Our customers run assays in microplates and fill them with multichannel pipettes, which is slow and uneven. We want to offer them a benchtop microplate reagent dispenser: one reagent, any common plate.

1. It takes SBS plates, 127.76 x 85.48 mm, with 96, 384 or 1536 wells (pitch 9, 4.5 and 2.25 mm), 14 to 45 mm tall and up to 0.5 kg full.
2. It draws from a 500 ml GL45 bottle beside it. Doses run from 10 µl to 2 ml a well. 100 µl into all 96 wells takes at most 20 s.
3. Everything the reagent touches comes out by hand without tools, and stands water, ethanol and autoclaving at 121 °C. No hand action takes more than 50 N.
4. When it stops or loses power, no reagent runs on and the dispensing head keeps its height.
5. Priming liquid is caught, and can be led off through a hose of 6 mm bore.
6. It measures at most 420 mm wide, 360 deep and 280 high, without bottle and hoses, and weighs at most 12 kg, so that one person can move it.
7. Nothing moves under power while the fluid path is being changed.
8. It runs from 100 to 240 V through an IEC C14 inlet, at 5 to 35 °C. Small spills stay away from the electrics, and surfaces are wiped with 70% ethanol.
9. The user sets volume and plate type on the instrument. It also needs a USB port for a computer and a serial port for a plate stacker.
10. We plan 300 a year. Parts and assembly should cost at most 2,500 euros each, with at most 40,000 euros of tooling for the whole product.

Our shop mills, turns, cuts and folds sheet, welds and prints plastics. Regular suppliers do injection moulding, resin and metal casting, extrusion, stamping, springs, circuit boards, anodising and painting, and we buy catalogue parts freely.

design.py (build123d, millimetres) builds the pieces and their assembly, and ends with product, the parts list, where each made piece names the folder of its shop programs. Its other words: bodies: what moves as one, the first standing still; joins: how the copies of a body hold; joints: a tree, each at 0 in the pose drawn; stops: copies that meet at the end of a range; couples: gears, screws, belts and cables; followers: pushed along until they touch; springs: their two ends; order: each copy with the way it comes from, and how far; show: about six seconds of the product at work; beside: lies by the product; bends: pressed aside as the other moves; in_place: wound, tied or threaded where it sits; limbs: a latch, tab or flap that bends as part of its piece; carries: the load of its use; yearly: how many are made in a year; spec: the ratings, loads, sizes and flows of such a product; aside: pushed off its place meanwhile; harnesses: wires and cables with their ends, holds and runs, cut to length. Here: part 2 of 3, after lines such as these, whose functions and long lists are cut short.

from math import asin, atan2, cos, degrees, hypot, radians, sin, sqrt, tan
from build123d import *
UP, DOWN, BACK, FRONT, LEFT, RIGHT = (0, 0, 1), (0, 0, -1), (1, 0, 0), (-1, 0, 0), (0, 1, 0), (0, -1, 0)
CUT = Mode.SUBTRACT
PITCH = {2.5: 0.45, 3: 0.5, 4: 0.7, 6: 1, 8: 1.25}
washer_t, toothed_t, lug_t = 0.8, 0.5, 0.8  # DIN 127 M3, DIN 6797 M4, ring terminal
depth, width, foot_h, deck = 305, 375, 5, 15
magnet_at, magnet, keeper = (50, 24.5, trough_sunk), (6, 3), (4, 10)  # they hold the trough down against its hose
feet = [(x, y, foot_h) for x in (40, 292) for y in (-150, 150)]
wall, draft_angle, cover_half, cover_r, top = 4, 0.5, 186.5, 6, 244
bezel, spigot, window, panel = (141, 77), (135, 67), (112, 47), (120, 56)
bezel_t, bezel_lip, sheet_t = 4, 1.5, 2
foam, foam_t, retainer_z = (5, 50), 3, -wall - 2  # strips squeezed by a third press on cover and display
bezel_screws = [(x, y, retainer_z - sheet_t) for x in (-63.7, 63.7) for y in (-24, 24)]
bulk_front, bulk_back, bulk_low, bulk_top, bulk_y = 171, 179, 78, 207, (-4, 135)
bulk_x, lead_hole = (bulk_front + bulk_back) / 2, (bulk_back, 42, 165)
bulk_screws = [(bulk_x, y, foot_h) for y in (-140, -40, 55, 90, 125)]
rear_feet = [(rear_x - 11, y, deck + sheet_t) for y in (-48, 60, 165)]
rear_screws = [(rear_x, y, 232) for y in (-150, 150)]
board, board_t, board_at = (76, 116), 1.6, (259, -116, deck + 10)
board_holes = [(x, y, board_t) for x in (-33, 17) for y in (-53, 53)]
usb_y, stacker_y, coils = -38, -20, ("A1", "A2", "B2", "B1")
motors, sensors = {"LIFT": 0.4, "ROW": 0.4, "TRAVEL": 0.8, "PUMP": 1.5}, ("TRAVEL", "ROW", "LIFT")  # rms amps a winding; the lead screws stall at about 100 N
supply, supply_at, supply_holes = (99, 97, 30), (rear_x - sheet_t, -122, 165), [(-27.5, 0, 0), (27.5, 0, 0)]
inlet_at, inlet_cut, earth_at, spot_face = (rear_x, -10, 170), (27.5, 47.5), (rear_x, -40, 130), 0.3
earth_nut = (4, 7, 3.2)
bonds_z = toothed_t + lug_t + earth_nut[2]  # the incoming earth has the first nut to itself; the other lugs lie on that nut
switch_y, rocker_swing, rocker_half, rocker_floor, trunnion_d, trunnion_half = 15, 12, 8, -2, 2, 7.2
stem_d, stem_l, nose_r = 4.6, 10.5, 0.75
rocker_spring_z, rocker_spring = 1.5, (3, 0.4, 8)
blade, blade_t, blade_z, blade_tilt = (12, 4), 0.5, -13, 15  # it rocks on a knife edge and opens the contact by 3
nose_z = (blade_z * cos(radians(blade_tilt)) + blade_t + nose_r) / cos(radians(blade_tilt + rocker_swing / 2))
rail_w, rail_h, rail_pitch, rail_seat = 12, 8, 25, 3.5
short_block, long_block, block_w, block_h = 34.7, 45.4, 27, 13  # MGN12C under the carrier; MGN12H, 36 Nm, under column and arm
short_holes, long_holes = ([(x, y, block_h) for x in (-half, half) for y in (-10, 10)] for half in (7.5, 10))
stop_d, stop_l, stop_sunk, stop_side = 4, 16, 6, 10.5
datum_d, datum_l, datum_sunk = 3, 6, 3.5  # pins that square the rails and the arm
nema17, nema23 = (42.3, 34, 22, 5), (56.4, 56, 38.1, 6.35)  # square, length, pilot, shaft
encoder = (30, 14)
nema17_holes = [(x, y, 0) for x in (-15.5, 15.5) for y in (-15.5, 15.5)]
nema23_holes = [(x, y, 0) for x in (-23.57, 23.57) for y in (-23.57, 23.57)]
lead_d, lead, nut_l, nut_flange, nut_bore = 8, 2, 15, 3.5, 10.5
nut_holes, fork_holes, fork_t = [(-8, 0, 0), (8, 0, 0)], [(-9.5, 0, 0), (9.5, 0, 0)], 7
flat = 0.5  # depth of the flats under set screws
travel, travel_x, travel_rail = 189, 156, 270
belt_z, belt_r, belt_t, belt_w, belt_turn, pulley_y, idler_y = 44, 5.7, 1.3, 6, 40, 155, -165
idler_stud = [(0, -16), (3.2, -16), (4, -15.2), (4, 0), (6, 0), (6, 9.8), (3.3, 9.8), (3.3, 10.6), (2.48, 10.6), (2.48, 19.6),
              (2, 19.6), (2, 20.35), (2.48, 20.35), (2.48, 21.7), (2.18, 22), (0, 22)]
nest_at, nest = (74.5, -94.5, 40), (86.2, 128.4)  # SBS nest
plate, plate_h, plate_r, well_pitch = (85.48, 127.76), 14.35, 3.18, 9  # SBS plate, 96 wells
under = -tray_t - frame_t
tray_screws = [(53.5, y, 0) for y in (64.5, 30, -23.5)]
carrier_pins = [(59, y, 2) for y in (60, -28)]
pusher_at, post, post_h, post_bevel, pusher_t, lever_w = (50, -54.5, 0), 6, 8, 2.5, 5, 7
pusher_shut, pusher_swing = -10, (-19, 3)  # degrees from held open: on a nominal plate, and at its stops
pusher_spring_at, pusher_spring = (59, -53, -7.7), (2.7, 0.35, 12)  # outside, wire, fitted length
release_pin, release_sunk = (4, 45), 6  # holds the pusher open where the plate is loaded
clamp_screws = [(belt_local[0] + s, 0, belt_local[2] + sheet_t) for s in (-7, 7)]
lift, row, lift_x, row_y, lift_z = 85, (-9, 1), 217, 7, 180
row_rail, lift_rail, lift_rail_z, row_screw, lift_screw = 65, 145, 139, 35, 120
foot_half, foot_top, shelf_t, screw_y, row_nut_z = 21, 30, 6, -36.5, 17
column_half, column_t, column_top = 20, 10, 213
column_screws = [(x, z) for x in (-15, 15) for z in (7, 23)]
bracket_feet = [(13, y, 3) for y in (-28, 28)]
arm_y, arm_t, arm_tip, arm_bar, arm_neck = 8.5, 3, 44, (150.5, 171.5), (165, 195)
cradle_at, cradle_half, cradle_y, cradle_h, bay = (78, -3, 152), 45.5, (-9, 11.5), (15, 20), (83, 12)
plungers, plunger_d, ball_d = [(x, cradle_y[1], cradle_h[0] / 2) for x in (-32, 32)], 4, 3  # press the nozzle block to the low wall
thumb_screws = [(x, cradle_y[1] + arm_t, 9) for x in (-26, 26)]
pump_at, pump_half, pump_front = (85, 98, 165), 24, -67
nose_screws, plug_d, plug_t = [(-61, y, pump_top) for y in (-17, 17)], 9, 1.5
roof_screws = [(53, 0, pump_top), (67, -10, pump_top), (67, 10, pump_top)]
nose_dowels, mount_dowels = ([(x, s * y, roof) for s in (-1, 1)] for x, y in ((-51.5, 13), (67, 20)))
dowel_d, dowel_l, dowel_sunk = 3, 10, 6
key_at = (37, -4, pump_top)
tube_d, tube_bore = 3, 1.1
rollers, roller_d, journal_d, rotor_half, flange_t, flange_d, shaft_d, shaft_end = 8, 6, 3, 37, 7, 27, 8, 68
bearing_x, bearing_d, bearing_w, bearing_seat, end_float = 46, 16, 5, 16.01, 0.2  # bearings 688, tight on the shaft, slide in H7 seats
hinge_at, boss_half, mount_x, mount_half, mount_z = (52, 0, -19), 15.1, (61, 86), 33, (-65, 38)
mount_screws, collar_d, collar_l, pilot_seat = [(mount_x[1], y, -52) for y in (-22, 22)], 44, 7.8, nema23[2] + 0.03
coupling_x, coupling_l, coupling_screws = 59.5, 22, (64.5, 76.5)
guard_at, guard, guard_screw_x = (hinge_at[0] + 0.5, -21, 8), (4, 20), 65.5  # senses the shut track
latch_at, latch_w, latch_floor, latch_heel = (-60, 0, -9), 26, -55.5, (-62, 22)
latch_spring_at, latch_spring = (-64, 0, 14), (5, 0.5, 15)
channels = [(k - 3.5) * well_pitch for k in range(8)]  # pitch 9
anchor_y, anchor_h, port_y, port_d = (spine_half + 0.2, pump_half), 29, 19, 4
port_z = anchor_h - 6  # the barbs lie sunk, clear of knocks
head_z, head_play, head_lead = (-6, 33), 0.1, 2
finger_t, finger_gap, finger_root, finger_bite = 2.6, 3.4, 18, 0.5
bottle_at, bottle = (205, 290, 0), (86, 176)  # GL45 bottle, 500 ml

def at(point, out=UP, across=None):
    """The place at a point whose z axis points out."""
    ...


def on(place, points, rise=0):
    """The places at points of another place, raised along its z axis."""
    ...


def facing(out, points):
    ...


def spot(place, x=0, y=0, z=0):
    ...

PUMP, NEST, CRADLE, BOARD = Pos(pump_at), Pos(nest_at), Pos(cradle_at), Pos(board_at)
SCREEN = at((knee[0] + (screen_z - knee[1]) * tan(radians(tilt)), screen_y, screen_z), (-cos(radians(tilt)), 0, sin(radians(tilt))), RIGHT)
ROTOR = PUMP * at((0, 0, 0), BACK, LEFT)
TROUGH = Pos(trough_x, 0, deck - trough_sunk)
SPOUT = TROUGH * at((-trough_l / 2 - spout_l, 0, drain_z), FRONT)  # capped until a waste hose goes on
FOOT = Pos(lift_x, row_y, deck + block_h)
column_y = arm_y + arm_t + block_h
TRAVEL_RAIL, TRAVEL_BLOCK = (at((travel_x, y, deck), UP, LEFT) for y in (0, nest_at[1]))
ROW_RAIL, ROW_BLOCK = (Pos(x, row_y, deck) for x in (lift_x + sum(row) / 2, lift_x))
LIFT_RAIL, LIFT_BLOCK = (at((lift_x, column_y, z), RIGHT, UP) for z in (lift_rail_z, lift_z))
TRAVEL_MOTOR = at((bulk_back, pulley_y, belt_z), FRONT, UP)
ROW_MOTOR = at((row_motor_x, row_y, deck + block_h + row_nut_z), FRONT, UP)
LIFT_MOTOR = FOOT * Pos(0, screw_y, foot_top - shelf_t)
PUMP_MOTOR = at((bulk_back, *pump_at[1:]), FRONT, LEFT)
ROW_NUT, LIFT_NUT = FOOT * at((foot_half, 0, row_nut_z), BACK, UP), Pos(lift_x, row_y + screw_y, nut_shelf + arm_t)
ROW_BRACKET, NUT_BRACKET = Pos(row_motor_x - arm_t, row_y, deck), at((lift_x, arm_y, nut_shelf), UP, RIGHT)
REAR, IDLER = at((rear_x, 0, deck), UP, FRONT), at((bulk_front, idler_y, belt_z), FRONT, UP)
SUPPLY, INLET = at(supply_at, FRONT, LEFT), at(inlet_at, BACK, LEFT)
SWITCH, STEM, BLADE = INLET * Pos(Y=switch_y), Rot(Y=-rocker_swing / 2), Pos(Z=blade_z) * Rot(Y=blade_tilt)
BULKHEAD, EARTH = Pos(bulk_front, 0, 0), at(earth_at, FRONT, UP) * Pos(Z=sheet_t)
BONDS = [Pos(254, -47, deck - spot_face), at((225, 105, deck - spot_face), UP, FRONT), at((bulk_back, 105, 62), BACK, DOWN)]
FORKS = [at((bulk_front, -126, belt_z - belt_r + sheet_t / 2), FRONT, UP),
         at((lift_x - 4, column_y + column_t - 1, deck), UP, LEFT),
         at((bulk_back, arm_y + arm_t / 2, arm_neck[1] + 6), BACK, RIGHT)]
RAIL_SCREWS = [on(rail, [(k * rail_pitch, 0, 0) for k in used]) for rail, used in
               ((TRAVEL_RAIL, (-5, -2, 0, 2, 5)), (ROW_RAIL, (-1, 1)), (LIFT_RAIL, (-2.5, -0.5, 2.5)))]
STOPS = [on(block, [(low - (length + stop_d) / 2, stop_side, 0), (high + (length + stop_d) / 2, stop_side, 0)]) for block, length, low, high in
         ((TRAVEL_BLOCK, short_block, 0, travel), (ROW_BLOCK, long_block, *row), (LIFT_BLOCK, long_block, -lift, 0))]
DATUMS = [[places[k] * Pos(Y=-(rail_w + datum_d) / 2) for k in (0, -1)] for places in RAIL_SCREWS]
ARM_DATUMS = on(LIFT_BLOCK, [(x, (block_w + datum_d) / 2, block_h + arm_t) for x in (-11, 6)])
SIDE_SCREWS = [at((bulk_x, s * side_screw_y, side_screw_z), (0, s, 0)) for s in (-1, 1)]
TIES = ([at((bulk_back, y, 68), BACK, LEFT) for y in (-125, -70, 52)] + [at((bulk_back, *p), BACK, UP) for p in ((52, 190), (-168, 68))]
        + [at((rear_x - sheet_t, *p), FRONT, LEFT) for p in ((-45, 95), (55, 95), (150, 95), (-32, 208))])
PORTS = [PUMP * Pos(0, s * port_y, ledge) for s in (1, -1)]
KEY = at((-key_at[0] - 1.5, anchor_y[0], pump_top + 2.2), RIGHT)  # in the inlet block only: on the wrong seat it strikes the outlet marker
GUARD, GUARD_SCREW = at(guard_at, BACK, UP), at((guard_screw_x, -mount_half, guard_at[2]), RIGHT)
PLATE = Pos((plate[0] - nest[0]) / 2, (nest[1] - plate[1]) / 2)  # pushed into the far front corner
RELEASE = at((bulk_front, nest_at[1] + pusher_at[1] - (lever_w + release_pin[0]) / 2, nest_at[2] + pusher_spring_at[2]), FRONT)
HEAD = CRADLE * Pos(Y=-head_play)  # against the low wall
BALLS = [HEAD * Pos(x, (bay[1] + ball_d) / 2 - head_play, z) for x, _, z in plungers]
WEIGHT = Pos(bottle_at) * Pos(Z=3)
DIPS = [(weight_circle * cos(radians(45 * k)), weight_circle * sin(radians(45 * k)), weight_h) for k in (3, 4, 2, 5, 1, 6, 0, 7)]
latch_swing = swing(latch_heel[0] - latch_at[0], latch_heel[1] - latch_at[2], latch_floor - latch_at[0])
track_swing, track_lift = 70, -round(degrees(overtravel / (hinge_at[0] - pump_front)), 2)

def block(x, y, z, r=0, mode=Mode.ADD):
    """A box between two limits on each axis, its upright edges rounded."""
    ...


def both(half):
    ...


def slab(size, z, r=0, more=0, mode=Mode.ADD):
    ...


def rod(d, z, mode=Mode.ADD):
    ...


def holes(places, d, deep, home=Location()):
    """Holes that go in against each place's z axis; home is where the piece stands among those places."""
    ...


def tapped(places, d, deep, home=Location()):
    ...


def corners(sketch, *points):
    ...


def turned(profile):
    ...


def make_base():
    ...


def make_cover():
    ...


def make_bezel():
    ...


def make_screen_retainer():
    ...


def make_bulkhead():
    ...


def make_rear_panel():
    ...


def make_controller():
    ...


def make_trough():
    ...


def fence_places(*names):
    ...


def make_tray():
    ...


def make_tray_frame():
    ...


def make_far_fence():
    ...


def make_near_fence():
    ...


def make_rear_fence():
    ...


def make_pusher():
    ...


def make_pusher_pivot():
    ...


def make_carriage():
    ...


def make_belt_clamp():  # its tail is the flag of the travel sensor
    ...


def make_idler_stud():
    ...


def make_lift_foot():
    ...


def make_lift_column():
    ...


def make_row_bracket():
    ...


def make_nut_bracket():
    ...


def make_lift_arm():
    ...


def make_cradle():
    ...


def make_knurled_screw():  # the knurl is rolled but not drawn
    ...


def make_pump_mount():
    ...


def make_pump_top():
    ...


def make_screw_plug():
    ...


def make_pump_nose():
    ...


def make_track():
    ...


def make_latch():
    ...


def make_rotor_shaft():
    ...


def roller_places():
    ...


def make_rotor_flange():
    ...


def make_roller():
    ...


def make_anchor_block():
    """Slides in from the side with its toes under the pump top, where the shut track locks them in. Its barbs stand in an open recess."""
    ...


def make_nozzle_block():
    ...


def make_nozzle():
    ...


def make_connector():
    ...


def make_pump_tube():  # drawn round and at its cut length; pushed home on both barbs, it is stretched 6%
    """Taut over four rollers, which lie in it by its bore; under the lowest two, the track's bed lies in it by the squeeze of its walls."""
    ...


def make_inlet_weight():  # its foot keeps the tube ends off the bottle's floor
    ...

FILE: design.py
# Springs and bought parts

def make_spring(outer, wire, length):  # the coils as a sleeve at the fitted length
    with BuildPart() as spring:
        rod(outer, (0, length))
        rod(outer - 2 * wire, (0, length), CUT)
    return spring.part


def make_ring(d, bore, length):
    return make_spring(d, (d - bore) / 2, length)


def make_pin(d, length):
    return turned([(0, 0), (d / 2 - 0.3, 0), (d / 2, 0.3), (d / 2, length - 0.3), (d / 2 - 0.3, length), (0, length)])


def socketed(profile, key):
    blank = turned(profile)
    with BuildPart() as screw:
        add(blank)
        with BuildSketch(Plane.XY.offset(profile[-1][1])):
            RegularPolygon(key / 2, 6, major_radius=False)
        extrude(amount=-0.7 * key, mode=CUT)
    return screw.part


def make_cap_screw(d, length):
    head, key = {3: (5.5, 2.5), 4: (7, 3)}[d]
    return socketed([(0, -length), (d / 2, -length), (d / 2, 0), (head / 2, 0), (head / 2, d), (0, d)], key)


def make_pan_screw(d, length):
    head, high = {2.2: (4.2, 1.8), 2.5: (5, 2.1), 2.9: (5.5, 2.4), 3: (5.6, 2.4), 4: (8, 3.1)}[d]
    with BuildPart() as screw:
        rod(head, (0, high))
        fillet(screw.edges().sort_by(Axis.Z)[-1], 0.6 * high)
        rod(d, (-length, 0))
        with Locations(Pos(Z=high), Pos(Z=high) * Rot(Z=90)):
            Box(d, 0.22 * d, high, mode=CUT)
    return screw.part


def make_nut(d, flats, high):
    with BuildPart() as nut:
        with BuildSketch():
            RegularPolygon(flats / 2, 6, major_radius=False)
            Circle(d / 2, mode=CUT)
        extrude(amount=high)
    return nut.part


def make_clip():
    with BuildPart() as clip:
        rod(9, (0, 0.7))
        rod(4, (0, 0.7), CUT)
        block((0, 5), both(1.67), (0, 0.7), mode=CUT)
    return clip.part


def make_rail(length):
    with BuildPart() as rail:
        slab((length, rail_w), (0, rail_h))
        with Locations((0, 0, rail_h)), GridLocations(rail_pitch, 0, length // rail_pitch + 1, 1):
            CounterBoreHole(1.75, 3, rail_h - rail_seat)
    return rail.part


def make_rail_block(length, screws):
    with BuildPart() as runner:
        slab((length, block_w), (3, block_h))
        slab((length, rail_w + 0.06), (0, rail_h + 0.03), mode=CUT)
        tapped(facing(UP, screws), 3, 3.5)
    return runner.part


def make_stepper(size, shaft):
    square, length, pilot, _ = size
    with BuildPart() as motor:
        slab((square, square), (-length, 0), 4)
        rod(pilot, (0, 1.6))
        rod(shaft + 0.06, (4 - length, 2), CUT)
        block((0, square / 2 + 3), (-11, -1), (1 - length, 8 - length))  # lead outlet
        if size == nema17:
            tapped(facing(UP, nema17_holes), 3, 4.5)
        else:
            rod(encoder[0], (-length - encoder[1], -length))
            holes(facing(UP, nema23_holes), 5, length)
            with Locations(nema23_holes):
                slab((10, 10), (-length, -5), mode=CUT)
    return motor.part


def make_motor_shaft(size, d, length, flatted=True):
    with BuildPart() as shaft:
        rod(d, (4 - size[1], length))
        if flatted:
            block((d / 2 - flat, d), both(d), (length - 15, length), mode=CUT)
    return shaft.part


def make_lead_nut():
    with BuildPart() as nut:
        rod(22, (0, nut_flange))
        rod(10.2, (nut_flange - nut_l, 0))
        rod(lead_d, (-nut_l, nut_l), CUT)
        holes(on(Pos(), nut_holes, nut_flange), 3.5, nut_flange)
    return nut.part


def make_pulley(hub, r=8, side=4.5):  # teeth left plain
    wheel = turned([(2.5, -hub), (r, -hub), (r, -3.5), (belt_r, -3.5), (belt_r, 3.5), (r, 3.5), (r, side), (2.5, side)])
    with BuildPart() as pulley:
        add(wheel)
        if hub > 5:
            holes([at((8, 0, -7.5), BACK)], 3, 8)
    return pulley.part


def make_belt():
    with BuildPart() as belt:
        with BuildSketch(Plane.YZ):
            SlotCenterToCenter(pulley_y - idler_y, 2 * (belt_r + belt_t))
            SlotCenterToCenter(pulley_y - idler_y, 2 * belt_r, mode=CUT)
        extrude(amount=belt_w / 2, both=True)
    return belt.part


def make_coupling():
    sleeve = turned([(shaft_d / 2, 0), (9.5, 0), (9.5, coupling_l), (nema23[3] / 2, coupling_l), (nema23[3] / 2, coupling_l / 2), (shaft_d / 2, coupling_l / 2)])
    with BuildPart() as coupling:
        add(sleeve)
        holes([at((9.5, 0, x - coupling_x), BACK) for x in coupling_screws], 3, 9.5)
    return coupling.part


def make_plunger():
    length = cradle_y[1] - bay[1] / 2
    with BuildPart() as plunger:
        rod(plunger_d, (0, length))
        rod(ball_d + 0.06, (0.5, length), CUT)
    return plunger.part


def make_fork():
    with BuildPart() as fork:
        slab((25.4, 8), (0, fork_t), 2)
        block(both(6.7), (-9, 13), (0, fork_t))
        block(both(2.5), (4, 13), (0, fork_t), mode=CUT)
        holes(on(Pos(), fork_holes, fork_t), 3.2, fork_t)
    return fork.part


def make_display():
    with BuildPart() as display:
        slab(panel, (-wall, bezel_t - bezel_lip), 3.2, -0.2)
        slab(window, (0, bezel_t - 0.4), 1.6, -0.2)
        slab((12, 6), (-wall - 6, 0))  # socket
    return display.part


def make_supply():
    with BuildPart() as unit:
        slab(supply, (0, supply[2]))
        block((supply[0] / 2 - 14, supply[0]), both(supply[1]), (18, supply[2]), mode=CUT)  # terminal strip
        tapped(facing(DOWN, supply_holes), 3, 3.5)
    return unit.part


def make_inlet():
    contacts = blade_z - blade[0] / 2 * sin(radians(blade_tilt))
    with BuildPart() as inlet:
        slab(inlet_cut, (-22, 0), more=-0.1)
        slab(inlet_cut, (0, 2.5), 2, 1.8)
        slab((inlet_cut[0] + 1, 10), (-sheet_t - 2, -sheet_t))  # snap wings
        block(both(12.2), (-21, -4.6), (-15, 3), 2, CUT)  # IEC 60320 C14
        with Locations((-7, -14.8), (7, -14.8), (0, -10.8)):
            slab((2, 4), (-15, -1))
        block(both(11), (-3, 5), (2.5, 3.2), 1)  # fuse drawer
        with Locations((0, switch_y)):
            slab((18.4, 12.4), (rocker_floor, 3), mode=CUT)
            slab(blade, (contacts, 0), more=0.5, mode=CUT)
        holes([at((0, switch_y + trunnion_half + 0.1, 0), LEFT)], trunnion_d + 0.06, 2 * trunnion_half + 0.2)
        with BuildSketch(Plane.XZ.offset(-switch_y)):  # knife edge and fixed contact are drawn as one with the housing
            Polygon((-1, contacts), (1, contacts), (0, blade_z), align=None)
        extrude(amount=blade[1] / 2, both=True)
    return inlet.part


def make_rocker():
    heel = (rocker_floor + rocker_half * sin(radians(rocker_swing))) / cos(radians(rocker_swing))  # lands on the floor when switched on
    with BuildPart() as rocker:
        with BuildSketch(Plane.XZ):
            Polygon((-rocker_half, rocker_floor), (rocker_half, heel), (rocker_half, 6.5), (0, 4), (-rocker_half, 4), align=None)
        extrude(amount=6.15, both=True)
        with Locations(Rot(X=90)):
            rod(trunnion_d, both(trunnion_half))
        with Locations(STEM):
            rod(stem_d, (-stem_l, 0))
            rod(rocker_spring[0] + 0.1, (-stem_l, rocker_spring_z), CUT)
    return rocker.part


def make_rocker_plunger():
    with BuildPart() as plunger:
        rod(2 * nose_r, (nose_z - nose_r, -stem_l))
        fillet(plunger.edges().sort_by(Axis.Z)[0], nose_r)
        rod(rocker_spring[0], (-stem_l, rocker_spring_z - rocker_spring[2]))
    return plunger.part


def make_contact_blade():
    with BuildPart() as strip:
        slab(blade, (0, blade_t))
    return strip.part


def make_tie_mount():
    with BuildPart() as mount:
        slab((12.5, 12.5), (0, 1), 1)
        slab((7, 5), (1, 3.5))
        slab((3.5, 5), (1, 2.4), mode=CUT)
    return mount.part


def make_microplate():  # solid under the wells
    with BuildPart() as ware:
        slab(plate, (0, 2.41), plate_r)
        slab(plate, (0, plate_h), 2, -1.8)
        with Locations((0, 0, plate_h)), GridLocations(well_pitch, well_pitch, 8, 12):
            Hole(3.4, 10.9)
    return ware.part


def make_bottle():  # neck without its thread
    r, high = bottle[0] / 2, bottle[1]
    with BuildPart() as flask:
        with BuildSketch(Plane.XZ) as side:
            Polygon((0, 0), (r, 0), (r, 120), (20, 150), (20, high), (15, high), (15, 150), (r - 3, 119), (r - 3, 3), (0, 3), align=None)
            fillet(corners(side, (r, 120), (r - 3, 119)), 30)
            fillet(corners(side, (r, 0), (r - 3, 3)), 6)
        revolve(axis=Axis.Z)
    return flask.part


if __name__ == "__main__":
    cap = {size: make_cap_screw(*size) for size in ((3, 6), (3, 8), (3, 10), (3, 30), (4, 12), (4, 16), (4, 20))}
    pan = {size: make_pan_screw(*size) for size in ((2.2, 6.5), (2.2, 9.5), (2.5, 10), (2.9, 13), (3, 5), (3, 8), (3, 12), (3, 16), (4, 6))}
    set_screw = socketed([(0, -5), (1.15, -5), (1.5, -4.64), (1.5, 0), (0, 0)], 1.5)
    sunk_screw = socketed([(0, -20), (2, -20), (2, -2.48), (4.48, 0), (0, 0)], 2.5)
    hinge_screw = socketed([(0, -15), (2, -15), (2, -8), (2.48, -8), (2.48, 0), (4, 0), (4, 3), (0, 3)], 2.5)
    rubber_foot = turned([(0, -foot_h), (8.4, -foot_h), (10, 0), (0, 0)])
    runner, lead_nut, fork, stop_pin, tie_mount = make_rail_block(long_block, long_holes), make_lead_nut(), make_fork(), make_pin(stop_d, stop_l), make_tie_mount()
    flange, roller, plug, datum_pin = make_rotor_flange(), make_roller(), make_screw_plug(), make_pin(datum_d, datum_l)
    anchor, tube, connector, nozzle = make_anchor_block(), make_pump_tube(), make_connector(), make_nozzle()
    PULLEY = TRAVEL_MOTOR * Pos(Z=bulk_back - travel_x)
    BEARINGS = [ROTOR * Pos(Z=z) for z in (bearing_x, -bearing_x - bearing_w)]
    bulk_t = bulk_back - bulk_front
    assembly = Compound(children=[
        make_base(),  # Base
        *[Pos(p) * rubber_foot for p in feet],  # Foot
        make_cover(),  # Cover
        *[p * pan[3, 8] for p in SIDE_SCREWS],  # Side screw
        *[p * pan[2.9, 13] for p in facing(BACK, rear_screws)],  # Rear screw
        SCREEN * make_bezel(),  # Bezel
        SCREEN * make_display(),  # Display
        SCREEN * make_screen_retainer(),  # Screen retainer
        *[SCREEN * Pos(x, 0, retainer_z + foam_t / 2) * Box(*foam, foam_t) for x in both(spigot[0] / 2 + 3.3) + both(panel[0] / 2 - 4)],  # Foam strip
        *[SCREEN * p * pan[2.2, 6.5] for p in facing(DOWN, bezel_screws)],  # Bezel screw
        BULKHEAD * make_bulkhead(),  # Bulkhead
        *[p * sunk_screw for p in facing(DOWN, bulk_screws)],  # Bulkhead screw
        REAR * make_rear_panel(),  # Rear panel
        *[p * cap[3, 6] for p in facing(UP, rear_feet)],  # Panel screw
        SUPPLY * make_supply(),  # Power supply
        *[p * Rot(X=180) * pan[3, 5] for p in on(SUPPLY, supply_holes, -sheet_t)],  # Supply screw
        INLET * make_inlet(),  # Mains inlet
        SWITCH * make_rocker(),  # Mains rocker
        SWITCH * STEM * Pos(Z=rocker_spring_z - rocker_spring[2]) * make_spring(*rocker_spring),  # Rocker spring
        SWITCH * STEM * make_rocker_plunger(),  # Rocker plunger
        SWITCH * BLADE * make_contact_blade(),  # Contact blade
        at(earth_at, FRONT) * make_pin(4, 16),  # Earth stud
        *[EARTH * Pos(Z=z + toothed_t) * make_nut(*earth_nut) for z in (lug_t, bonds_z + 2 * lug_t)],  # Earth nut
        *[p * make_ring(8, 4.3, toothed_t) for p in (EARTH, EARTH * Pos(Z=bonds_z + 2 * lug_t), *BONDS)],  # Toothed washer
        *[p * Pos(Z=toothed_t + lug_t) * pan[4, 6] for p in BONDS],  # Earth screw
        BOARD * make_controller(),  # Controller
        *[p * make_ring(6, 3.2, 10) for p in on(BOARD, board_holes, -10 - board_t)],  # Spacer
        *[p * pan[3, 16] for p in on(BOARD, board_holes)],  # Board screw
        *[p * tie_mount for p in TIES],  # Tie mount
        *[p * fork for p in FORKS],  # Home sensor
        *[p * pan[3, 12] for place in FORKS for p in on(place, fork_holes, fork_t)],  # Sensor screw
        *[p * Pos(Z=rail_seat) * cap[3, 8] for places in RAIL_SCREWS for p in places],  # Rail screw
        *[p * Pos(Z=-stop_sunk) * stop_pin for places in STOPS for p in places],  # Stop pin
        *[p * Pos(Z=-datum_sunk) * datum_pin for places in DATUMS for p in places],  # Rail pin
        TRAVEL_RAIL * make_rail(travel_rail),  # Travel rail
        TRAVEL_BLOCK * make_rail_block(short_block, short_holes),  # Travel block
        TRAVEL_MOTOR * make_stepper(nema17, nema17[3]),  # Travel motor
        TRAVEL_MOTOR * make_motor_shaft(nema17, nema17[3], 24),  # Travel motor shaft
        *[p * pan[3, 12] for p in on(TRAVEL_MOTOR, nema17_holes, bulk_t)],  # Travel motor screw
        PULLEY * make_pulley(11.5),  # Pulley
        PULLEY * at((nema17[3] / 2 - flat + 5, 0, -7.5), BACK) * set_screw,  # Pulley screw
        IDLER * make_idler_stud(),  # Idler stud
        IDLER * Pos(Z=-bulk_t - 4) * make_nut(8, 13, 4),  # Idler nut
        IDLER * Pos(Z=bulk_front - travel_x) * make_pulley(4.25, 9, 4.25),  # Idler
        IDLER * Pos(Z=idler_stud[10][1]) * make_clip(),  # Idler clip
        Pos(travel_x, (pulley_y + idler_y) / 2, belt_z) * make_belt(),  # Belt
        NEST * make_carriage(),  # Carriage
        *[p * cap[3, 8] for p in on(TRAVEL_BLOCK, short_holes, 5)],  # Carriage screw
        NEST * make_belt_clamp(),  # Belt clamp
        *[p * pan[3, 8] for p in on(NEST, clamp_screws)],  # Clamp screw
        *[p * make_pin(2.5, 12) for p in on(NEST, carrier_pins, -12)],  # Carrier pin
        NEST * make_tray_frame(),  # Tray frame
        NEST * make_tray(),  # Tray
        *[p * pan[2.5, 10] for p in on(NEST, tray_screws + [pusher_at])],  # Tray screw
        NEST * make_far_fence(),  # Far fence
        NEST * make_near_fence(),  # Near fence
        NEST * make_rear_fence(),  # Rear fence
        *[NEST * p * pan[2.2, 9.5] for p in fence_places()],  # Fence screw
        NEST * make_pusher(),  # Pusher
        NEST * Pos(pusher_at) * Pos(Z=under) * make_pusher_pivot(),  # Pusher pivot
        NEST * at(pusher_spring_at, LEFT) * make_spring(*pusher_spring),  # Pusher spring
        RELEASE * Pos(Z=-release_sunk) * make_pin(*release_pin),  # Release pin
        ROW_RAIL * make_rail(row_rail),  # Row rail
        ROW_BLOCK * runner,  # Row block
        ROW_BRACKET * make_row_bracket(),  # Row bracket
        *[p * pan[3, 8] for p in on(ROW_BRACKET, bracket_feet)],  # Bracket screw
        ROW_MOTOR * make_stepper(nema17, lead_d),  # Row motor
        ROW_MOTOR * make_motor_shaft(nema17, lead_d, row_screw, False),  # Row lead screw
        *[p * pan[3, 8] for p in on(ROW_MOTOR, nema17_holes, arm_t + washer_t)],  # Row motor screw
        *[p * make_ring(6.2, 3.1, washer_t) for p in on(ROW_MOTOR, nema17_holes, arm_t) + on(LIFT_BLOCK, long_holes, 2 * arm_t)],  # Lock washer
        *[p * lead_nut for p in (ROW_NUT, LIFT_NUT)],  # Lead nut
        *[p * cap[3, 8] for place in (ROW_NUT, LIFT_NUT) for p in on(place, nut_holes, nut_flange)],  # Flange screw
        FOOT * make_lift_foot(),  # Lift foot
        *[p * cap[3, 30] for p in on(ROW_BLOCK, long_holes, foot_top - 3)],  # Foot screw
        FOOT * make_lift_column(),  # Lift column
        *[FOOT * at((x, column_y + column_t - row_y, z), LEFT) * cap[4, 16] for x, z in column_screws],  # Column screw
        LIFT_MOTOR * make_stepper(nema17, lead_d),  # Lift motor
        LIFT_MOTOR * make_motor_shaft(nema17, lead_d, lift_screw, False),  # Lift lead screw
        *[p * cap[3, 10] for p in on(LIFT_MOTOR, nema17_holes, shelf_t)],  # Lift motor screw
        LIFT_RAIL * make_rail(lift_rail),  # Lift rail
        LIFT_BLOCK * runner,  # Lift block
        NUT_BRACKET * make_nut_bracket(),  # Nut bracket
        CRADLE * make_lift_arm(),  # Lift arm
        *[p * Pos(Z=-datum_l) * datum_pin for p in ARM_DATUMS],  # Arm pin
        *[p * cap[3, 10] for p in on(LIFT_BLOCK, long_holes, 2 * arm_t + washer_t)],  # Arm screw
        CRADLE * make_cradle(),  # Cradle
        *[CRADLE * p * make_plunger() for p in facing(RIGHT, plungers)],  # Plunger
        *[p * Sphere(ball_d / 2) for p in BALLS],  # Plunger ball
        *[CRADLE * p * make_knurled_screw() for p in facing(LEFT, thumb_screws)],  # Knurled screw
        PUMP * make_pump_mount(),  # Pump mount
        *[PUMP * p * Pos(Z=bulk_t) * cap[4, 16] for p in facing(BACK, mount_screws)],  # Mount screw
        PUMP * GUARD * make_pin(*guard),  # Track sensor
        PUMP * GUARD_SCREW * Pos(Z=guard[0] / 2 + 5 - mount_half - guard_at[1]) * set_screw,  # Track sensor screw
        *[p * make_pin(dowel_d, dowel_l) for p in on(PUMP, nose_dowels + mount_dowels, -dowel_sunk)],  # Pump dowel
        PUMP * make_pump_top(),  # Pump top
        *[p * cap[4, 12] for p in on(PUMP, roof_screws, -4)],  # Top screw
        *[p * cap[3, 10] for p in on(PUMP, nose_screws, -3 - plug_t)],  # Nose screw
        *[p * plug for p in on(PUMP, nose_screws)],  # Screw plug
        PUMP * Pos(key_at) * turned([(0, -6), (1.3, -6), (1.55, -5), (1.55, 0), (2.7, 0), (2.7, 1.5), (2.4, 1.8), (0, 1.8)]),  # Outlet marker
        PUMP * make_pump_nose(),  # Pump nose
        PUMP * make_track(),  # Track
        *[PUMP * at(hinge_at, way) * Pos(Z=boss_half + 8) * hinge_screw for way in (RIGHT, LEFT)],  # Hinge screw
        PUMP * make_latch(),  # Latch

        PUMP * at(latch_at, LEFT) * Pos(Z=-20) * make_pin(4, 40),  # Latch pin
        PUMP * at(latch_spring_at, BACK) * make_spring(*latch_spring),  # Latch spring
        *[p * make_ring(bearing_d, 10.7, bearing_w) for p in BEARINGS],  # Bearing outer
        *[p * make_ring(10.6, shaft_d, bearing_w) for p in BEARINGS],  # Bearing inner
        PUMP * make_rotor_shaft(),  # Rotor shaft
        *[ROTOR * Rot(X=a) * Pos(Z=rotor_half) * flange for a in (0, 180)],  # Rotor flange
        *[ROTOR * p * roller for p in roller_places()],  # Roller
        *[PUMP * at((x, shaft_d / 2 - flat + 5, 0), LEFT) * set_screw for x in both(rotor_half + flange_t / 2)],  # Rotor screw
        ROTOR * Pos(Z=coupling_x) * make_coupling(),  # Coupling
        *[PUMP * at((x, d / 2 - flat + 5, 0), LEFT) * set_screw for x, d in zip(coupling_screws, (shaft_d, nema23[3]))],  # Coupling screw
        PUMP_MOTOR * make_stepper(nema23, nema23[3]),  # Pump motor
        PUMP_MOTOR * make_motor_shaft(nema23, nema23[3], 21),  # Pump motor shaft
        *[p * Rot(X=180) * cap[4, 20] for p in on(PUMP_MOTOR, nema23_holes, -5)],  # Pump motor screw
        *[PUMP * Rot(Z=a) * anchor for a in (0, 180)],  # Anchor block
        PUMP * KEY * Pos(Z=-stop_l / 2) * stop_pin,  # Cassette key
        *[p * at((x, 0, port_z), DOWN) * connector for p in PORTS for x in channels],  # Connector
        *[PUMP * Pos(x, 0) * tube for x in channels],  # Pump tube
        HEAD * make_nozzle_block(),  # Nozzle block
        *[HEAD * Pos(x, 0, head_z[0]) * nozzle for x in channels],  # Nozzle
        WEIGHT * make_inlet_weight(),  # Inlet weight
        TROUGH * make_trough(),  # Trough
        TROUGH * at(magnet_at, DOWN) * make_pin(*magnet),  # Trough magnet
        TROUGH * Pos(magnet_at) * Pos(Z=0.1) * make_pin(*keeper),  # Trough keeper
        SPOUT * turned([(0, 0), (3.25, 0), (3.25, -9), (4.75, -9), (4.75, 0.7), (4, 1.5), (0, 1.5)]),  # Drain cap
        Pos(bottle_at) * make_bottle(),  # Bottle
        NEST * PLATE * make_microplate(),  # Microplate
    ])


def copies(name, last=1, first=1):
    return [f"{name}-{k}" for k in range(first, last + 1)]


def ones(*names):
    return [f"{name}-1" for name in names]


def made(material, finish, *names, **more):
    return {name: {"folder": name.lower().replace(" ", "_"), "material": material, "finish": finish, **more} for name in names}


def unit(name, finish, material, grams, **more):
    return {"bought": name, "finish": finish, "material": material, "grams": grams, **more}


def thread(male, d, start, end, pitch=None):
    return {"male": male, "d": d, "pitch": pitch or PITCH[d], "from": start, "to": end}


def sockets(points, deep):
    return [thread(False, 3, (x, y, z), (x, y, z - deep)) for x, y, z in points]


def put(names, way=UP, far=40):
    return {"put": [names] if isinstance(names, str) else names, "from": way, "travel": far}


def group(name, first, *steps):
    return {"group": name, "steps": [{"put": [first]}, *steps]}


def joint(name, kind, carrier, body, place, axis, reach=None, **more):
    return {"name": name, "type": kind, "on": carrier, "moves": body, "at": place, "axis": axis, **({"range": reach} if reach else {}), **more}


def act(name, moves, grip, place, by, curve, hold="Base-1"):
    return {"act": name, "joint": moves, "from": curve[0][0], "to": curve[-1][0], "grip": grip, "at": place, "hold": hold, "by": by, "curve": curve, "source": "worked"}


def heading(place, x=0, y=0, z=0):
    return spot(Rot(place.orientation), x, y, z)


def wire_end(copy, by, place, **more):
    """A harness end that leaves along a place's z axis, its pins in a row along x."""
    return {"on": copy, "by": by, "at": spot(place), "out": heading(place, z=1), "row": heading(place, x=1), **more}


def header(number, **more):
    return {"board": "Controller-1", "ref": f"J{number}", **more}


def ties(rise, *numbers):
    return {f"tie {k}": {"tie": f"Tie mount-{k}", "at": spot(TIES[k - 1], z=rise), "along": heading(TIES[k - 1], x=1)} for k in numbers}


def hose(name, start, way, finish, **more):
    return {"name": name, **more, "ends": {"in": start, "out": finish}, "runs": [["in", *way, "out"]],
            "cables": [{"kind": "clear silicone hose", "d": tube_d, "from": "in", "to": "out"}]}


black, steel, alloy = "black anodised", "stainless steel", "aluminium 6061-T6"
belt_motor, pump_motor = "stepper motor NEMA 17 x 34, 24 V 1 A 6 W, 0.26 Nm", "stepper motor NEMA 23 x 56 with index encoder, 24 V 1.7 A 12 W, 1.2 Nm"
switched_inlet = "snap-in mains inlet IEC C14 with fuse T2A and rocker switch, 250 V; compression spring 0.4 x 3, free length 11.5, 1.6 N/mm"
screw_motor = "stepper motor NEMA 17 x 34, 24 V 1 A 6 W, with lead screw Tr8x2 x {}"
inside, fingers = heading(SCREEN, z=-1), {"front finger": -1, "rear finger": 1}
first_column = spot(HEAD)[1] - spot(NEST * PLATE)[1] - 5.5 * well_pitch
first_row = spot(NEST * PLATE)[0] - cradle_at[0]
belt_ratio, screw_ratio = belt_turn / 360, lead / 360
off_home = {"travel motor": 5 / belt_ratio}
steppers = dict(zip(motors, ((LIFT_MOTOR, nema17), (ROW_MOTOR, nema17), (TRAVEL_MOTOR, nema17), (PUMP_MOTOR, nema23))))
TERMINALS = SUPPLY * at((supply[0] / 2, 0, 13), BACK, LEFT)
rings = [wire_end("Earth stud-1", "ring M4", EARTH * Rot(Z=turn) * at((0, 0, z), BACK, UP)) for turn, z in ((10, toothed_t), (-35, bonds_z), (150, bonds_z + lug_t))]
bonds = [wire_end(f"Earth screw-{k}", "ring M4", p * at((0, 0, toothed_t), BACK, UP)) for k, p in enumerate(BONDS, 1)]
rails = (("Travel", "C", travel_rail, 34, short_holes), ("Row", "H", row_rail, 54, long_holes), ("Lift", "H", lift_rail, 54, long_holes))
anchors = copies("Anchor block", 2)

harnesses = [  # electrical looms and cassette hoses
    {"name": "Mains", "after": "@rear",
     "ends": {"inlet": wire_end("Mains inlet-1", "spade 4.8", INLET * at((0, 0, -22), DOWN, BACK), pitch=9),
              "supply": wire_end("Power supply-1", "ferrule", TERMINALS * Pos(X=-20), pitch=9.5),
              "earth": rings[0], "case": rings[1]},
     "holds": ties(6.5, 9),
     "runs": [{"via": ["inlet", 105, [255, 0, 205], "tie 9", 48, "supply"], "cover": "sleeve"}, ["inlet", 110, [255, -32, 172], "earth"], ["supply", 65, "case"]],
     "wires": [["L", "inlet.1", "supply.1", "0.75 mm2 brown", 0.8], ["N", "inlet.3", "supply.2", "0.75 mm2 blue", 0.8],
               ["PE", "inlet.2", "earth.1", "0.75 mm2 green-yellow"], ["PE", "case.1", "supply.3", "0.75 mm2 green-yellow"]]},
    {"name": "Base earth", "after": "@rear", "ends": {"stud": rings[2], "base": bonds[0]},
     "runs": [["stud", 135, [272, -36, 100], [278, -47, 40], "base"]], "wires": [["PE", "stud.1", "base.1", "0.75 mm2 green-yellow"]]},
    {"name": "Bulkhead earth", "after": "Earth screw-3", "ends": {"base": bonds[1], "bulkhead": bonds[2]},
     "runs": [["base", 58, "bulkhead"]], "wires": [["PE", "base.1", "bulkhead.1", "0.75 mm2 green-yellow"]]},
    {"name": "Supply", "after": "@rear",
     "ends": {"supply": wire_end("Power supply-1", "ferrule", TERMINALS * Pos(X=30), pitch=9.5), "board": header(1)},
     "runs": [{"via": ["supply", 110, [280, -56, 110], "board"], "cover": "twisted"}],
     "wires": [["VIN", "supply.1", "board.1", "0.75 mm2 red", 3], ["GND", "supply.2", "board.2", "0.75 mm2 black", 3]]},
    {"name": "Motors", "after": "Panel screw-1",
     "ends": {**{axis: header(k + 7, keyed="labelled") for k, axis in enumerate(motors)},
              **{f"{axis} motor": wire_end(f"{axis.title()} motor-1", "lead", place * at((size[0] / 2 + 3, -6, 4.5 - size[1]), BACK, LEFT), pitch=1.7)
                 for axis, (place, size) in steppers.items()}},
     "holds": {"fork": {"at": [262, -88, 88], "along": [0.6, 0.75, 0.3]}, **ties(7, 6, 7, 8)},
     "runs": [*[[axis, length, "fork"] for axis, length in zip(motors, (100, 85, 70, 70))], {"via": ["fork", 60, "tie 6", 105, "tie 7", 100, "tie 8"], "cover": "ties"},
              ["tie 6", 120, [282, -24, 70], [275, -35, 35], "LIFT motor"], ["tie 6", 65, "ROW motor"],
              ["tie 8", 115, [260, 170, 98], "TRAVEL motor"], ["tie 8", 135, [265, 170, 135], "PUMP motor"]],
     "wires": [[f"{axis}_{coil}", f"{axis}.{pin}", f"{axis} motor.{pin}", f"AWG24 {colour}", amps] for axis, amps in motors.items()
               for pin, (coil, colour) in enumerate(zip(coils, ("black", "green", "blue", "red")), 1)]},
    {"name": "Sensors", "after": "Controller-1",
     "ends": {**{axis: header(k + 4, keyed="labelled") for k, axis in enumerate(sensors)},
              **{f"{axis} fork": wire_end(f"Home sensor-{k + 1}", "JST PH 3", FORKS[k] * at((0, -9, fork_t / 2), RIGHT, BACK)) for k, axis in enumerate(sensors)},
              "TRACK": header(11, fitted_in_place=True), "track": wire_end("Track sensor-1", "lead", PUMP * GUARD * Pos(Z=guard[1]), pitch=1.1),
              "INDEX": header(12, keyed="labelled"),
              "encoder": wire_end("Pump motor-1", "JST PH 3", PUMP_MOTOR * at((-encoder[0] / 2, 0, -nema23[1] - encoder[1] / 2), FRONT, LEFT))},
     "holds": {"fork": {"at": [208, -80, 66], "along": [-0.8, -0.6, 0]}, **ties(5.2, 1), **ties(6.5, 2, 3, 4)},
     "runs": [*[[axis, length, "fork"] for axis, length in zip(sensors, (60, 65, 75))], ["TRACK", 75, "fork"], ["INDEX", 80, "fork"],
              ["fork", 60, "tie 1"], {"via": ["tie 1", 95, [bulk_x, -148, 85], "TRAVEL fork"], "cover": "sleeve"},
              {"via": ["tie 4", 132, [196, 42, 205], [194, *lead_hole[1:]], [166, *lead_hole[1:]], "track"], "cover": "sleeve"}, ["tie 4", 105, [215, 52, 205], "encoder"],
              ["fork", 30, "tie 2", 125, "tie 3", 135, [190, 64, 100], "tie 4", 70, [186, 30, 222], "LIFT fork"],
              ["tie 3", 110, [210, 70, 45], [235, 48, 22], "ROW fork"]],
     "wires": [[net, f"{start}.{pin}", f"{end}.{pin}", f"AWG26 {colour}", 0.02] for start, end, plus, signal in
               (*[(axis, f"{axis} fork", "+5V", f"{axis}_HOME") for axis in sensors], ("TRACK", "track", "TRACK_24V", "TRACK"), ("INDEX", "encoder", "+5V", "INDEX"))
               for pin, (net, colour) in enumerate(((plus, "red"), (signal, "white"), ("GND", "black")), 1)]},
    {"name": "Display", "after": "@rear",
     "ends": {"board": header(3), "display": wire_end("Display-1", "JST PH 4", SCREEN * at((0, 0, -wall - 6), DOWN, BACK))},
     "holds": ties(5.2, 5),
     "runs": [{"via": ["board", 100, [215, -168, 50], "tie 5", 230, [235, -140, 140], "display"], "cover": "sleeve"}],
     "wires": [[net, f"board.{pin}", f"display.{pin}", f"AWG26 {colour}", amps] for pin, (net, colour, amps) in
               enumerate((("+5V", "red", 0.3), ("LCD_TX", "yellow", 0.01), ("LCD_RX", "white", 0.01), ("GND", "black", 0.3)), 1)]},
    # each hose runs on over its barbs, or through the weight, which grips it; drawn to the mouths only
    *[hose(f"Inlet hose {k + 1}", wire_end("Inlet weight-1", "fitting", WEIGHT * Pos(DIPS[k])),
           [470 - 4 * k, spot(WEIGHT * Pos(DIPS[k]), z=bottle[1]), [150 + x / 2, 200 - x / 3, 268]],
           wire_end(f"Connector-{k + 1}", "fitting", PORTS[0] * Pos(x, 0, anchor_h))) for k, x in enumerate(channels)],
    *[hose(f"Delivery hose {k + 1}", wire_end(f"Connector-{k + 9}", "fitting", PORTS[1] * Pos(x, 0, anchor_h)),
           [200, [pump_at[0] + x, 38, 280], "port", head_z[1] - head_z[0] - 11], wire_end(f"Nozzle-{k + 1}", "fitting", HEAD * Pos(x, 0, head_z[0] + 9)),
           after="Nozzle block-1", holds={"port": {"by": "Nozzle block-1", "at": spot(HEAD, x, 0, head_z[1] - 2), "along": UP, "after": "Nozzle-1"}})
      for k, x in enumerate(channels)],
]

product = {
    "name": "Microplate reagent dispenser",
    "yearly": 300,
    "pieces": {
        **made(alloy, black, "Base", "Bulkhead", "Carriage", "Tray frame", "Pump mount", "Pump top", "Pump nose", "Track"),
        **made(alloy, "aluminium", "Lift foot", "Lift column"),
        **made(alloy, "#0b6e46 anodised", "Latch"),
        **made("aluminium 5052-H32", "aluminium", "Rear panel", "Screen retainer", "Belt clamp"),
        **made("cast polyurethane", "#efece4 paint", "Cover"),
        **made("ABS", "black plastic", "Bezel"),
        **made("acetal (POM)", "black plastic", "Far fence", "Near fence", "Rear fence", "Screw plug"),
        **made("acetal (POM)", "white plastic", "Pusher"),
        **made("stainless steel 304", "polished stainless steel", "Tray"),
        **made("stainless steel 304", steel, "Lift arm", "Row bracket", "Nut bracket"),
        **made("stainless steel 303", steel, "Rotor shaft", "Roller", "Pusher pivot"),
        **made("stainless steel 303", steel, "Idler stud", threads=[thread(True, 8, (0, 0, -4), (0, 0, -16))]),
        **made("stainless steel 303", steel, "Knurled screw", threads=[thread(True, 3, (0, 0, -2), (0, 0, -8))]),
        **made(alloy, black, "Cradle", threads=[thread(False, 3, (x, cradle_y[1], z), (x, bay[1] / 2, z)) for x, _, z in thumb_screws]),
        **made("stainless steel 304", steel, "Latch spring", "Pusher spring"),
        **made("stainless steel 316", steel, "Inlet weight"),
        **made("phosphor bronze", "bronze", "Rotor flange"),
        **made("PP", "black plastic", "Anchor block", "Nozzle block"),
        **made("PP", "#dfe6e6 plastic", "Trough"),
        **made("PP medical", "#dfe6e6 plastic", "Nozzle", "Connector"),
        **made("silicone", "#e8e8e0 plastic", "Pump tube", tube=tube_d, flexible=True),
        **made("FR4", "green plastic", "Controller"),
        **{name: {"bought": size, "finish": steel} for size, names in {
            "ISO7045 M2.5x10": ["Tray screw"], "ISO7045 M3x5": ["Supply screw"], "ISO4762 M3x6": ["Panel screw"], "ISO7045 M4x6": ["Earth screw"], "ISO7045 M3x16": ["Board screw"],
            "ISO7045 M3x8": ["Side screw", "Clamp screw", "Bracket screw", "Row motor screw"], "ISO7045 M3x12": ["Sensor screw", "Travel motor screw"],
            "ISO4762 M3x8": ["Rail screw", "Carriage screw", "Flange screw"], "ISO4762 M3x10": ["Lift motor screw", "Arm screw", "Nose screw"],
            "ISO4762 M3x30": ["Foot screw"], "ISO4762 M4x12": ["Top screw"], "ISO4762 M4x16": ["Column screw", "Mount screw"],
            "ISO4762 M4x20": ["Pump motor screw"], "ISO10642 M4x20": ["Bulkhead screw"], "ISO4026 M3x5": ["Pulley screw", "Rotor screw", "Coupling screw", "Track sensor screw"],
            "TAPPING 2.2x6.5": ["Bezel screw"], "TAPPING 2.2x9.5": ["Fence screw"], "TAPPING 2.9x13": ["Rear screw"],
            "ISO2338 4x16": ["Stop pin", "Cassette key"], "ISO2338 4x40": ["Latch pin"], "ISO2338 2.5x12": ["Carrier pin"], "DIN6799 4": ["Idler clip"],
            "ISO2338 3x6": ["Rail pin", "Arm pin"], "ISO2338 3x10": ["Pump dowel"], "MAGNET 6x3": ["Trough magnet"],
            "ISO4035 M8": ["Idler nut"], "ISO4032 M4": ["Earth nut"], "STUD M4x16": ["Earth stud"], "BEARING 688": ["Bearing outer", "Bearing inner"],
        }.items() for name in names},
        "Foot": {"bought": "FOOT 20x5"},
        "Release pin": {"bought": "ISO2338 4x45", "finish": "#202020 stainless steel"},
        **{f"{axis} rail": unit(f"miniature ball rail MGN12{kind} x {length}", steel, steel, round(0.65 * length)) for axis, kind, length, *_ in rails},
        **{f"{axis} block": unit(f"miniature ball rail MGN12{kind} x {length}", steel, steel, grams, threads=sockets(screws, 3.5))
           for axis, kind, length, grams, screws in rails},
        **{f"{axis} motor": unit(name, "blackened steel", "steel", 220, threads=sockets(nema17_holes, 4.5))
           for axis, name in (("Travel", belt_motor), ("Row", screw_motor.format(row_screw)), ("Lift", screw_motor.format(lift_screw)))},
        **{f"{axis} lead screw": unit(screw_motor.format(length), steel, steel, round(0.39 * (length + 30)), threads=[thread(True, lead_d, (0, 0, 2), (0, 0, length), lead)])
           for axis, length in (("Row", row_screw), ("Lift", lift_screw))},
        "Travel motor shaft": unit(belt_motor, steel, steel, 8),
        "Pump motor": unit(pump_motor, "blackened steel", "steel", 680),
        "Pump motor shaft": unit(pump_motor, steel, steel, 18),
        "Lead nut": unit("flanged lead screw nut Tr8x2", "brass", "brass", 13, threads=[thread(False, lead_d, (0, 0, nut_flange), (0, 0, nut_flange - nut_l), lead)]),
        "Pulley": unit("timing pulley GT2, 20 teeth, bore 5", "aluminium", "aluminium", 6, threads=[thread(False, 3, (8, 0, -7.5), (2.5, 0, -7.5))]),
        "Idler": unit("idler pulley GT2 on ball bearings, 20 teeth, bore 5", "aluminium", "aluminium", 5),
        "Belt": unit("timing belt GT2 x 6, 680 long", "black rubber", "rubber CR", 7),
        "Coupling": unit("Oldham coupling 19 x 22, 1.7 Nm, bores 6.35 and 8", "aluminium", "aluminium", 14,
                         threads=[thread(False, 3, (9.5, 0, x - coupling_x), (4, 0, x - coupling_x)) for x in coupling_screws]),
        "Hinge screw": unit("shoulder screw 5 x 8, M4", steel, steel, 3, threads=[thread(True, 4, (0, 0, -8), (0, 0, -15))]),
        "Drain cap": unit("silicone end cap 6.5 x 9", "#e8e8e0 plastic", "silicone", 0.5),
        "Lock washer": unit("split lock washer DIN 127 M3", steel, steel, 0.1),
        "Toothed washer": unit("toothed lock washer DIN 6797 M4", steel, steel, 0.1),
        "Foam strip": unit("self-adhesive foam strip 5 x 3 x 50", "black rubber", "foam", 0.2),
        "Outlet marker": unit("nylon push rivet 3 x 6", "white plastic", "PA6", 0.1),
        "Spacer": unit("brass spacer 6 x 3.2 x 10", "brass", "brass", 1.7),
        "Trough keeper": unit("dowel pin 4 x 10, magnetic stainless", steel, "stainless steel 420", 1),
        **{name: unit("press-in ball plunger 4 x 5.5, 3 to 6 N", steel, steel, grams) for name, grams in (("Plunger", 0.3), ("Plunger ball", 0.1))},
        "Track sensor": unit("inductive all-metal proximity sensor 4 x 20, range 1 mm, PNP, 24 V 0.2 W", steel, steel, 2),
        "Tie mount": unit("self-adhesive cable tie mount 12.5", "white plastic", "PA6", 0.3),
        "Home sensor": unit("optical fork sensor, 5 mm slot, 5 V 0.1 W", "black plastic", "PBT-GF30", 3),
        "Display": unit("serial colour touch display 4.6 inch, 5 V 1.5 W", "#aab4be plastic", "glass", 90),
        "Power supply": unit("enclosed power supply 100-240 V to 24 V 75 W", "aluminium", "aluminium", 300, threads=sockets(supply_holes, -3.5)),
        **{name: unit(switched_inlet, "black plastic", "PA6 V0", grams) for name, grams in (("Mains inlet", 28), ("Mains rocker", 2), ("Rocker plunger", 0.04))},
        "Contact blade": unit(switched_inlet, "brass", "brass", 0.2),
        "Rocker spring": unit(switched_inlet, steel, steel, 0.08),
        "Bottle": unit("reagent bottle GL45, 500 ml", "clear", "borosilicate glass 3.3", 330, prop=True),
        "Microplate": unit("SBS microplate, 96 wells", "clear", "PS", 45, prop=True),
    },
    "bodies": {
        "frame": ["Base-1"],
        "carrier": ones("Travel block", "Carriage", "Belt clamp", "Tray frame", "Tray", "Far fence", "Near fence", "Rear fence", "Pusher pivot", "Pusher spring")
        + copies("Carriage screw", 4) + copies("Clamp screw", 2) + copies("Carrier pin", 2) + copies("Tray screw", 4) + copies("Fence screw", 7),
        "pusher": ones("Pusher"), "plate": ones("Microplate"),
        "pulley": ones("Travel motor shaft", "Pulley", "Pulley screw"), "idler": ones("Idler"),
        "column": ones("Row block", "Lift foot", "Lift column", "Lift rail", "Lift motor", "Lead nut") + copies("Flange screw", 2) + copies("Foot screw", 4)
        + copies("Column screw", 4) + copies("Lift motor screw", 4) + copies("Rail screw", 10, 8) + copies("Stop pin", 6, 5) + copies("Rail pin", 6, 5),
        "row screw": ones("Row lead screw"), "lift screw": ones("Lift lead screw"),
        "arm": ones("Lift block", "Lift arm", "Nut bracket", "Cradle") + ["Lead nut-2"] + copies("Flange screw", 4, 3) + copies("Arm screw", 4)
        + copies("Lock washer", 8, 5) + copies("Knurled screw", 2) + copies("Arm pin", 2) + copies("Plunger", 2),
        **{f"plunger {k}": [f"Plunger ball-{k}"] for k in (1, 2)},
        "nozzles": ones("Nozzle block") + copies("Nozzle", 8),
        "rotor": ones("Rotor shaft", "Coupling", "Pump motor shaft") + copies("Bearing inner", 2) + copies("Rotor flange", 2) + copies("Rotor screw", 2) + copies("Coupling screw", 2),
        **{f"roller {k + 1}": [name] for k, name in enumerate(copies("Roller", rollers))},
        "track": ones("Track"), "latch": ones("Latch"), "trough": ones("Trough", "Trough keeper"), "drain cap": ones("Drain cap"),
        "rocker": ones("Mains rocker", "Rocker spring"), "rocker plunger": ones("Rocker plunger"), "blade": ones("Contact blade"),
    },
    "joins": [
        *[[name, "Base-1", "glue"] for name in copies("Foot", 4) + ones("Trough magnet")],
        *[[name, "Screen retainer-1", "glue"] for name in copies("Foam strip", 4)],
        *[[screw, other, "glue"] for screw, other in (  # threadlocker; both rotor screws have it too
            ones("Pulley screw", "Pulley"), ones("Idler nut", "Idler stud"), ("Tray screw-4", "Pusher pivot-1"),
            *zip(copies("Coupling screw", 2), 2 * ones("Coupling")), *zip(copies("Hinge screw", 2), 2 * ones("Pump mount")))],
        *[[name, "Bulkhead-1" if k < 5 else "Rear panel-1", "glue"] for k, name in enumerate(copies("Tie mount", len(TIES)))],
        *[[name, "Base-1" if k < 4 else "Lift column-1", "press"] for pin in ("Stop pin", "Rail pin") for k, name in enumerate(copies(pin, 6))],
        *[[name, "Pump nose-1" if k < 2 else "Pump mount-1", "press"] for k, name in enumerate(copies("Pump dowel", 4))],
        *[[name, f"{seat}-1", "press"] for pin, seat in (("Carrier pin", "Carriage"), ("Arm pin", "Lift arm"), ("Plunger", "Cradle")) for name in copies(pin, 2)],
        *[[name, "Pump top-1", "press"] for name in copies("Screw plug", 2) + ones("Outlet marker")],
        *[[name, "Rotor shaft-1", "press"] for name in copies("Bearing inner", 2)],
        ["Latch pin-1", "Pump nose-1", "press"], ["Release pin-1", "Bulkhead-1", "press"], ["Trough keeper-1", "Trough-1", "press"],
        ["Cassette key-1", anchors[0], "press"],
        ["Earth stud-1", "Rear panel-1", "press"],  # self-clinching, its flush head not drawn
        ["Mains inlet-1", "Rear panel-1", "snap"], ["Inlet weight-1", "Bottle-1", "rests"],
        *[[name, "Pump top-1", "rests"] for name in anchors],  # hooked under it, and locked in by the shut track
        # connectors and nozzles hold by a biting ring, and their tubes by a barb
        *[[name, other, "press"] for k, name in enumerate(copies("Connector", 16)) for other in (anchors[k // 8], f"Pump tube-{k % 8 + 1}")],
        *[[name, "Nozzle block-1", "press"] for name in copies("Nozzle", 8)],
    ],
    "joints": [
        joint("travel motor", "hinge", "frame", "pulley", spot(TRAVEL_MOTOR), BACK, [0, travel / belt_ratio]),
        joint("idler", "hinge", "frame", "idler", spot(IDLER), BACK),  # it runs on its own ball bearings, not on the stud
        joint("travel", "slide", "frame", "carrier", spot(TRAVEL_BLOCK, z=rail_h), LEFT, [0, travel]),
        joint("row motor", "hinge", "frame", "row screw", spot(ROW_MOTOR), BACK, [-end / screw_ratio for end in row[::-1]]),
        joint("row", "slide", "frame", "column", spot(ROW_BLOCK, z=rail_h), BACK, row),
        joint("lift motor", "hinge", "column", "lift screw", spot(LIFT_MOTOR), UP, [0, lift / screw_ratio]),
        joint("lift", "slide", "column", "arm", spot(LIFT_BLOCK, z=rail_h), UP, [-lift, 0]),
        joint("pump", "hinge", "frame", "rotor", pump_at, FRONT),
        *[joint(f"roller {k + 1}", "hinge", "rotor", f"roller {k + 1}", spot(ROTOR * p), BACK) for k, p in enumerate(roller_places())],
        joint("latch", "hinge", "frame", "latch", spot(PUMP, *latch_at), LEFT, [0, latch_swing]),
        # the latch is pressed to let the track down; on the way up, the track's lip cams it aside
        joint("track", "hinge", "frame", "track", spot(PUMP, *hinge_at), RIGHT, [track_lift, track_swing], holds_by=ones("Latch", "Track")),
        # the release pin holds the pusher open at home; within 2 mm of travel its spring has shut it on the plate
        joint("pusher", "hinge", "carrier", "pusher", spot(NEST, *pusher_at), UP, pusher_swing, after=off_home),
        *[joint(f"plunger {k}", "slide", "arm", f"plunger {k}", spot(p), RIGHT, [0, 0.6]) for k, p in enumerate(BALLS, 1)],
        joint("power", "hinge", "frame", "rocker", spot(SWITCH), UP, [0, rocker_swing], holds_by=ones("Rocker plunger", "Contact blade")),
        joint("rocker plunger", "slide", "rocker", "rocker plunger", spot(SWITCH * STEM, z=nose_z), heading(SWITCH * STEM, z=1), [0, 1]),
        joint("contact", "hinge", "frame", "blade", spot(SWITCH * BLADE), DOWN, [0, 2 * blade_tilt]),
        joint("plate", "slide", "carrier", "plate", nest_at, UP, [0, 20], loose=True),
        joint("nozzle block", "slide", "arm", "nozzles", cradle_at, UP, [0, 35], comes_out=True, holds_by=ones("Nozzle block", "Cradle")),
        joint("trough", "slide", "frame", "trough", spot(TROUGH), UP, [0, 20], comes_out=True, holds_by=ones("Trough keeper", "Trough magnet")),
        joint("drain cap", "slide", "trough", "drain cap", spot(SPOUT), FRONT, [0, 12], comes_out=True, holds_by=ones("Drain cap", "Trough")),
    ],
    "stops": [
        *[{"joint": name, "at": end, "between": [f"{name.title()} block-1", f"Stop pin-{k + 1}"]} for k, (name, end) in
          enumerate((("travel", 0), ("travel", travel), ("row", row[0]), ("row", row[1]), ("lift", -lift), ("lift", 0)))],
        *[{"joint": "pusher", "at": end, "between": ones("Pusher", "Tray frame")} for end in pusher_swing],
        *[{"joint": "latch", "at": end, "between": ones("Latch", "Pump nose")} for end in (0, latch_swing)],
        {"joint": "track", "at": track_lift, "between": ones("Track", "Pump top")}, {"joint": "track", "at": track_swing, "between": ones("Track", "Pump mount")},
        *[{"joint": "power", "at": end, "between": ones("Mains rocker", "Mains inlet")} for end in (0, rocker_swing)],
        *[{"joint": "contact", "at": end, "between": ones("Contact blade", "Mains inlet")} for end in (0, 2 * blade_tilt)],
    ],
    "couples": [
        {"follows": "idler", "drive": "travel motor", "between": ones("Idler", "Pulley"), "belt": "Belt-1"},
        {"follows": "travel", "drive": "travel motor", "ratio": belt_ratio, "between": ones("Belt clamp", "Pulley"), "belt": "Belt-1"},
        {"follows": "row", "drive": "row motor", "ratio": -screw_ratio, "between": ["Lead nut-1", "Row lead screw-1"]},
        {"follows": "lift", "drive": "lift motor", "ratio": -screw_ratio, "between": ["Lead nut-2", "Lift lead screw-1"]},
    ],
    "springs": [
        {"copy": "Rocker spring-1", "from": ["rocker plunger", spot(SWITCH * STEM, z=rocker_spring_z - rocker_spring[2])], "to": ["rocker", spot(SWITCH * STEM, z=rocker_spring_z)]},
        {"copy": "Latch spring-1", "from": ["latch", spot(PUMP, *latch_spring_at)], "to": ["frame", spot(PUMP * Pos(latch_spring_at), x=latch_spring[2])]},
        {"copy": "Pusher spring-1", "from": ["pusher", spot(NEST, *pusher_spring_at)], "to": ["carrier", spot(NEST * Pos(pusher_spring_at), y=pusher_spring[2])]},
    ],
    "limbs": [{"name": name, "of": "Nozzle block-1", "at": spot(HEAD, s * (bay[0] - finger_t) / 2, 0, finger_root - 2), "axis": (0, s, 0), "range": [0, 3],
               "box": [[s * bay[0] / 2 - 4, -bay[1], head_z[0] - 1], [s * bay[0] / 2 + 4, bay[1], finger_root - 2]]} for name, s in fingers.items()],
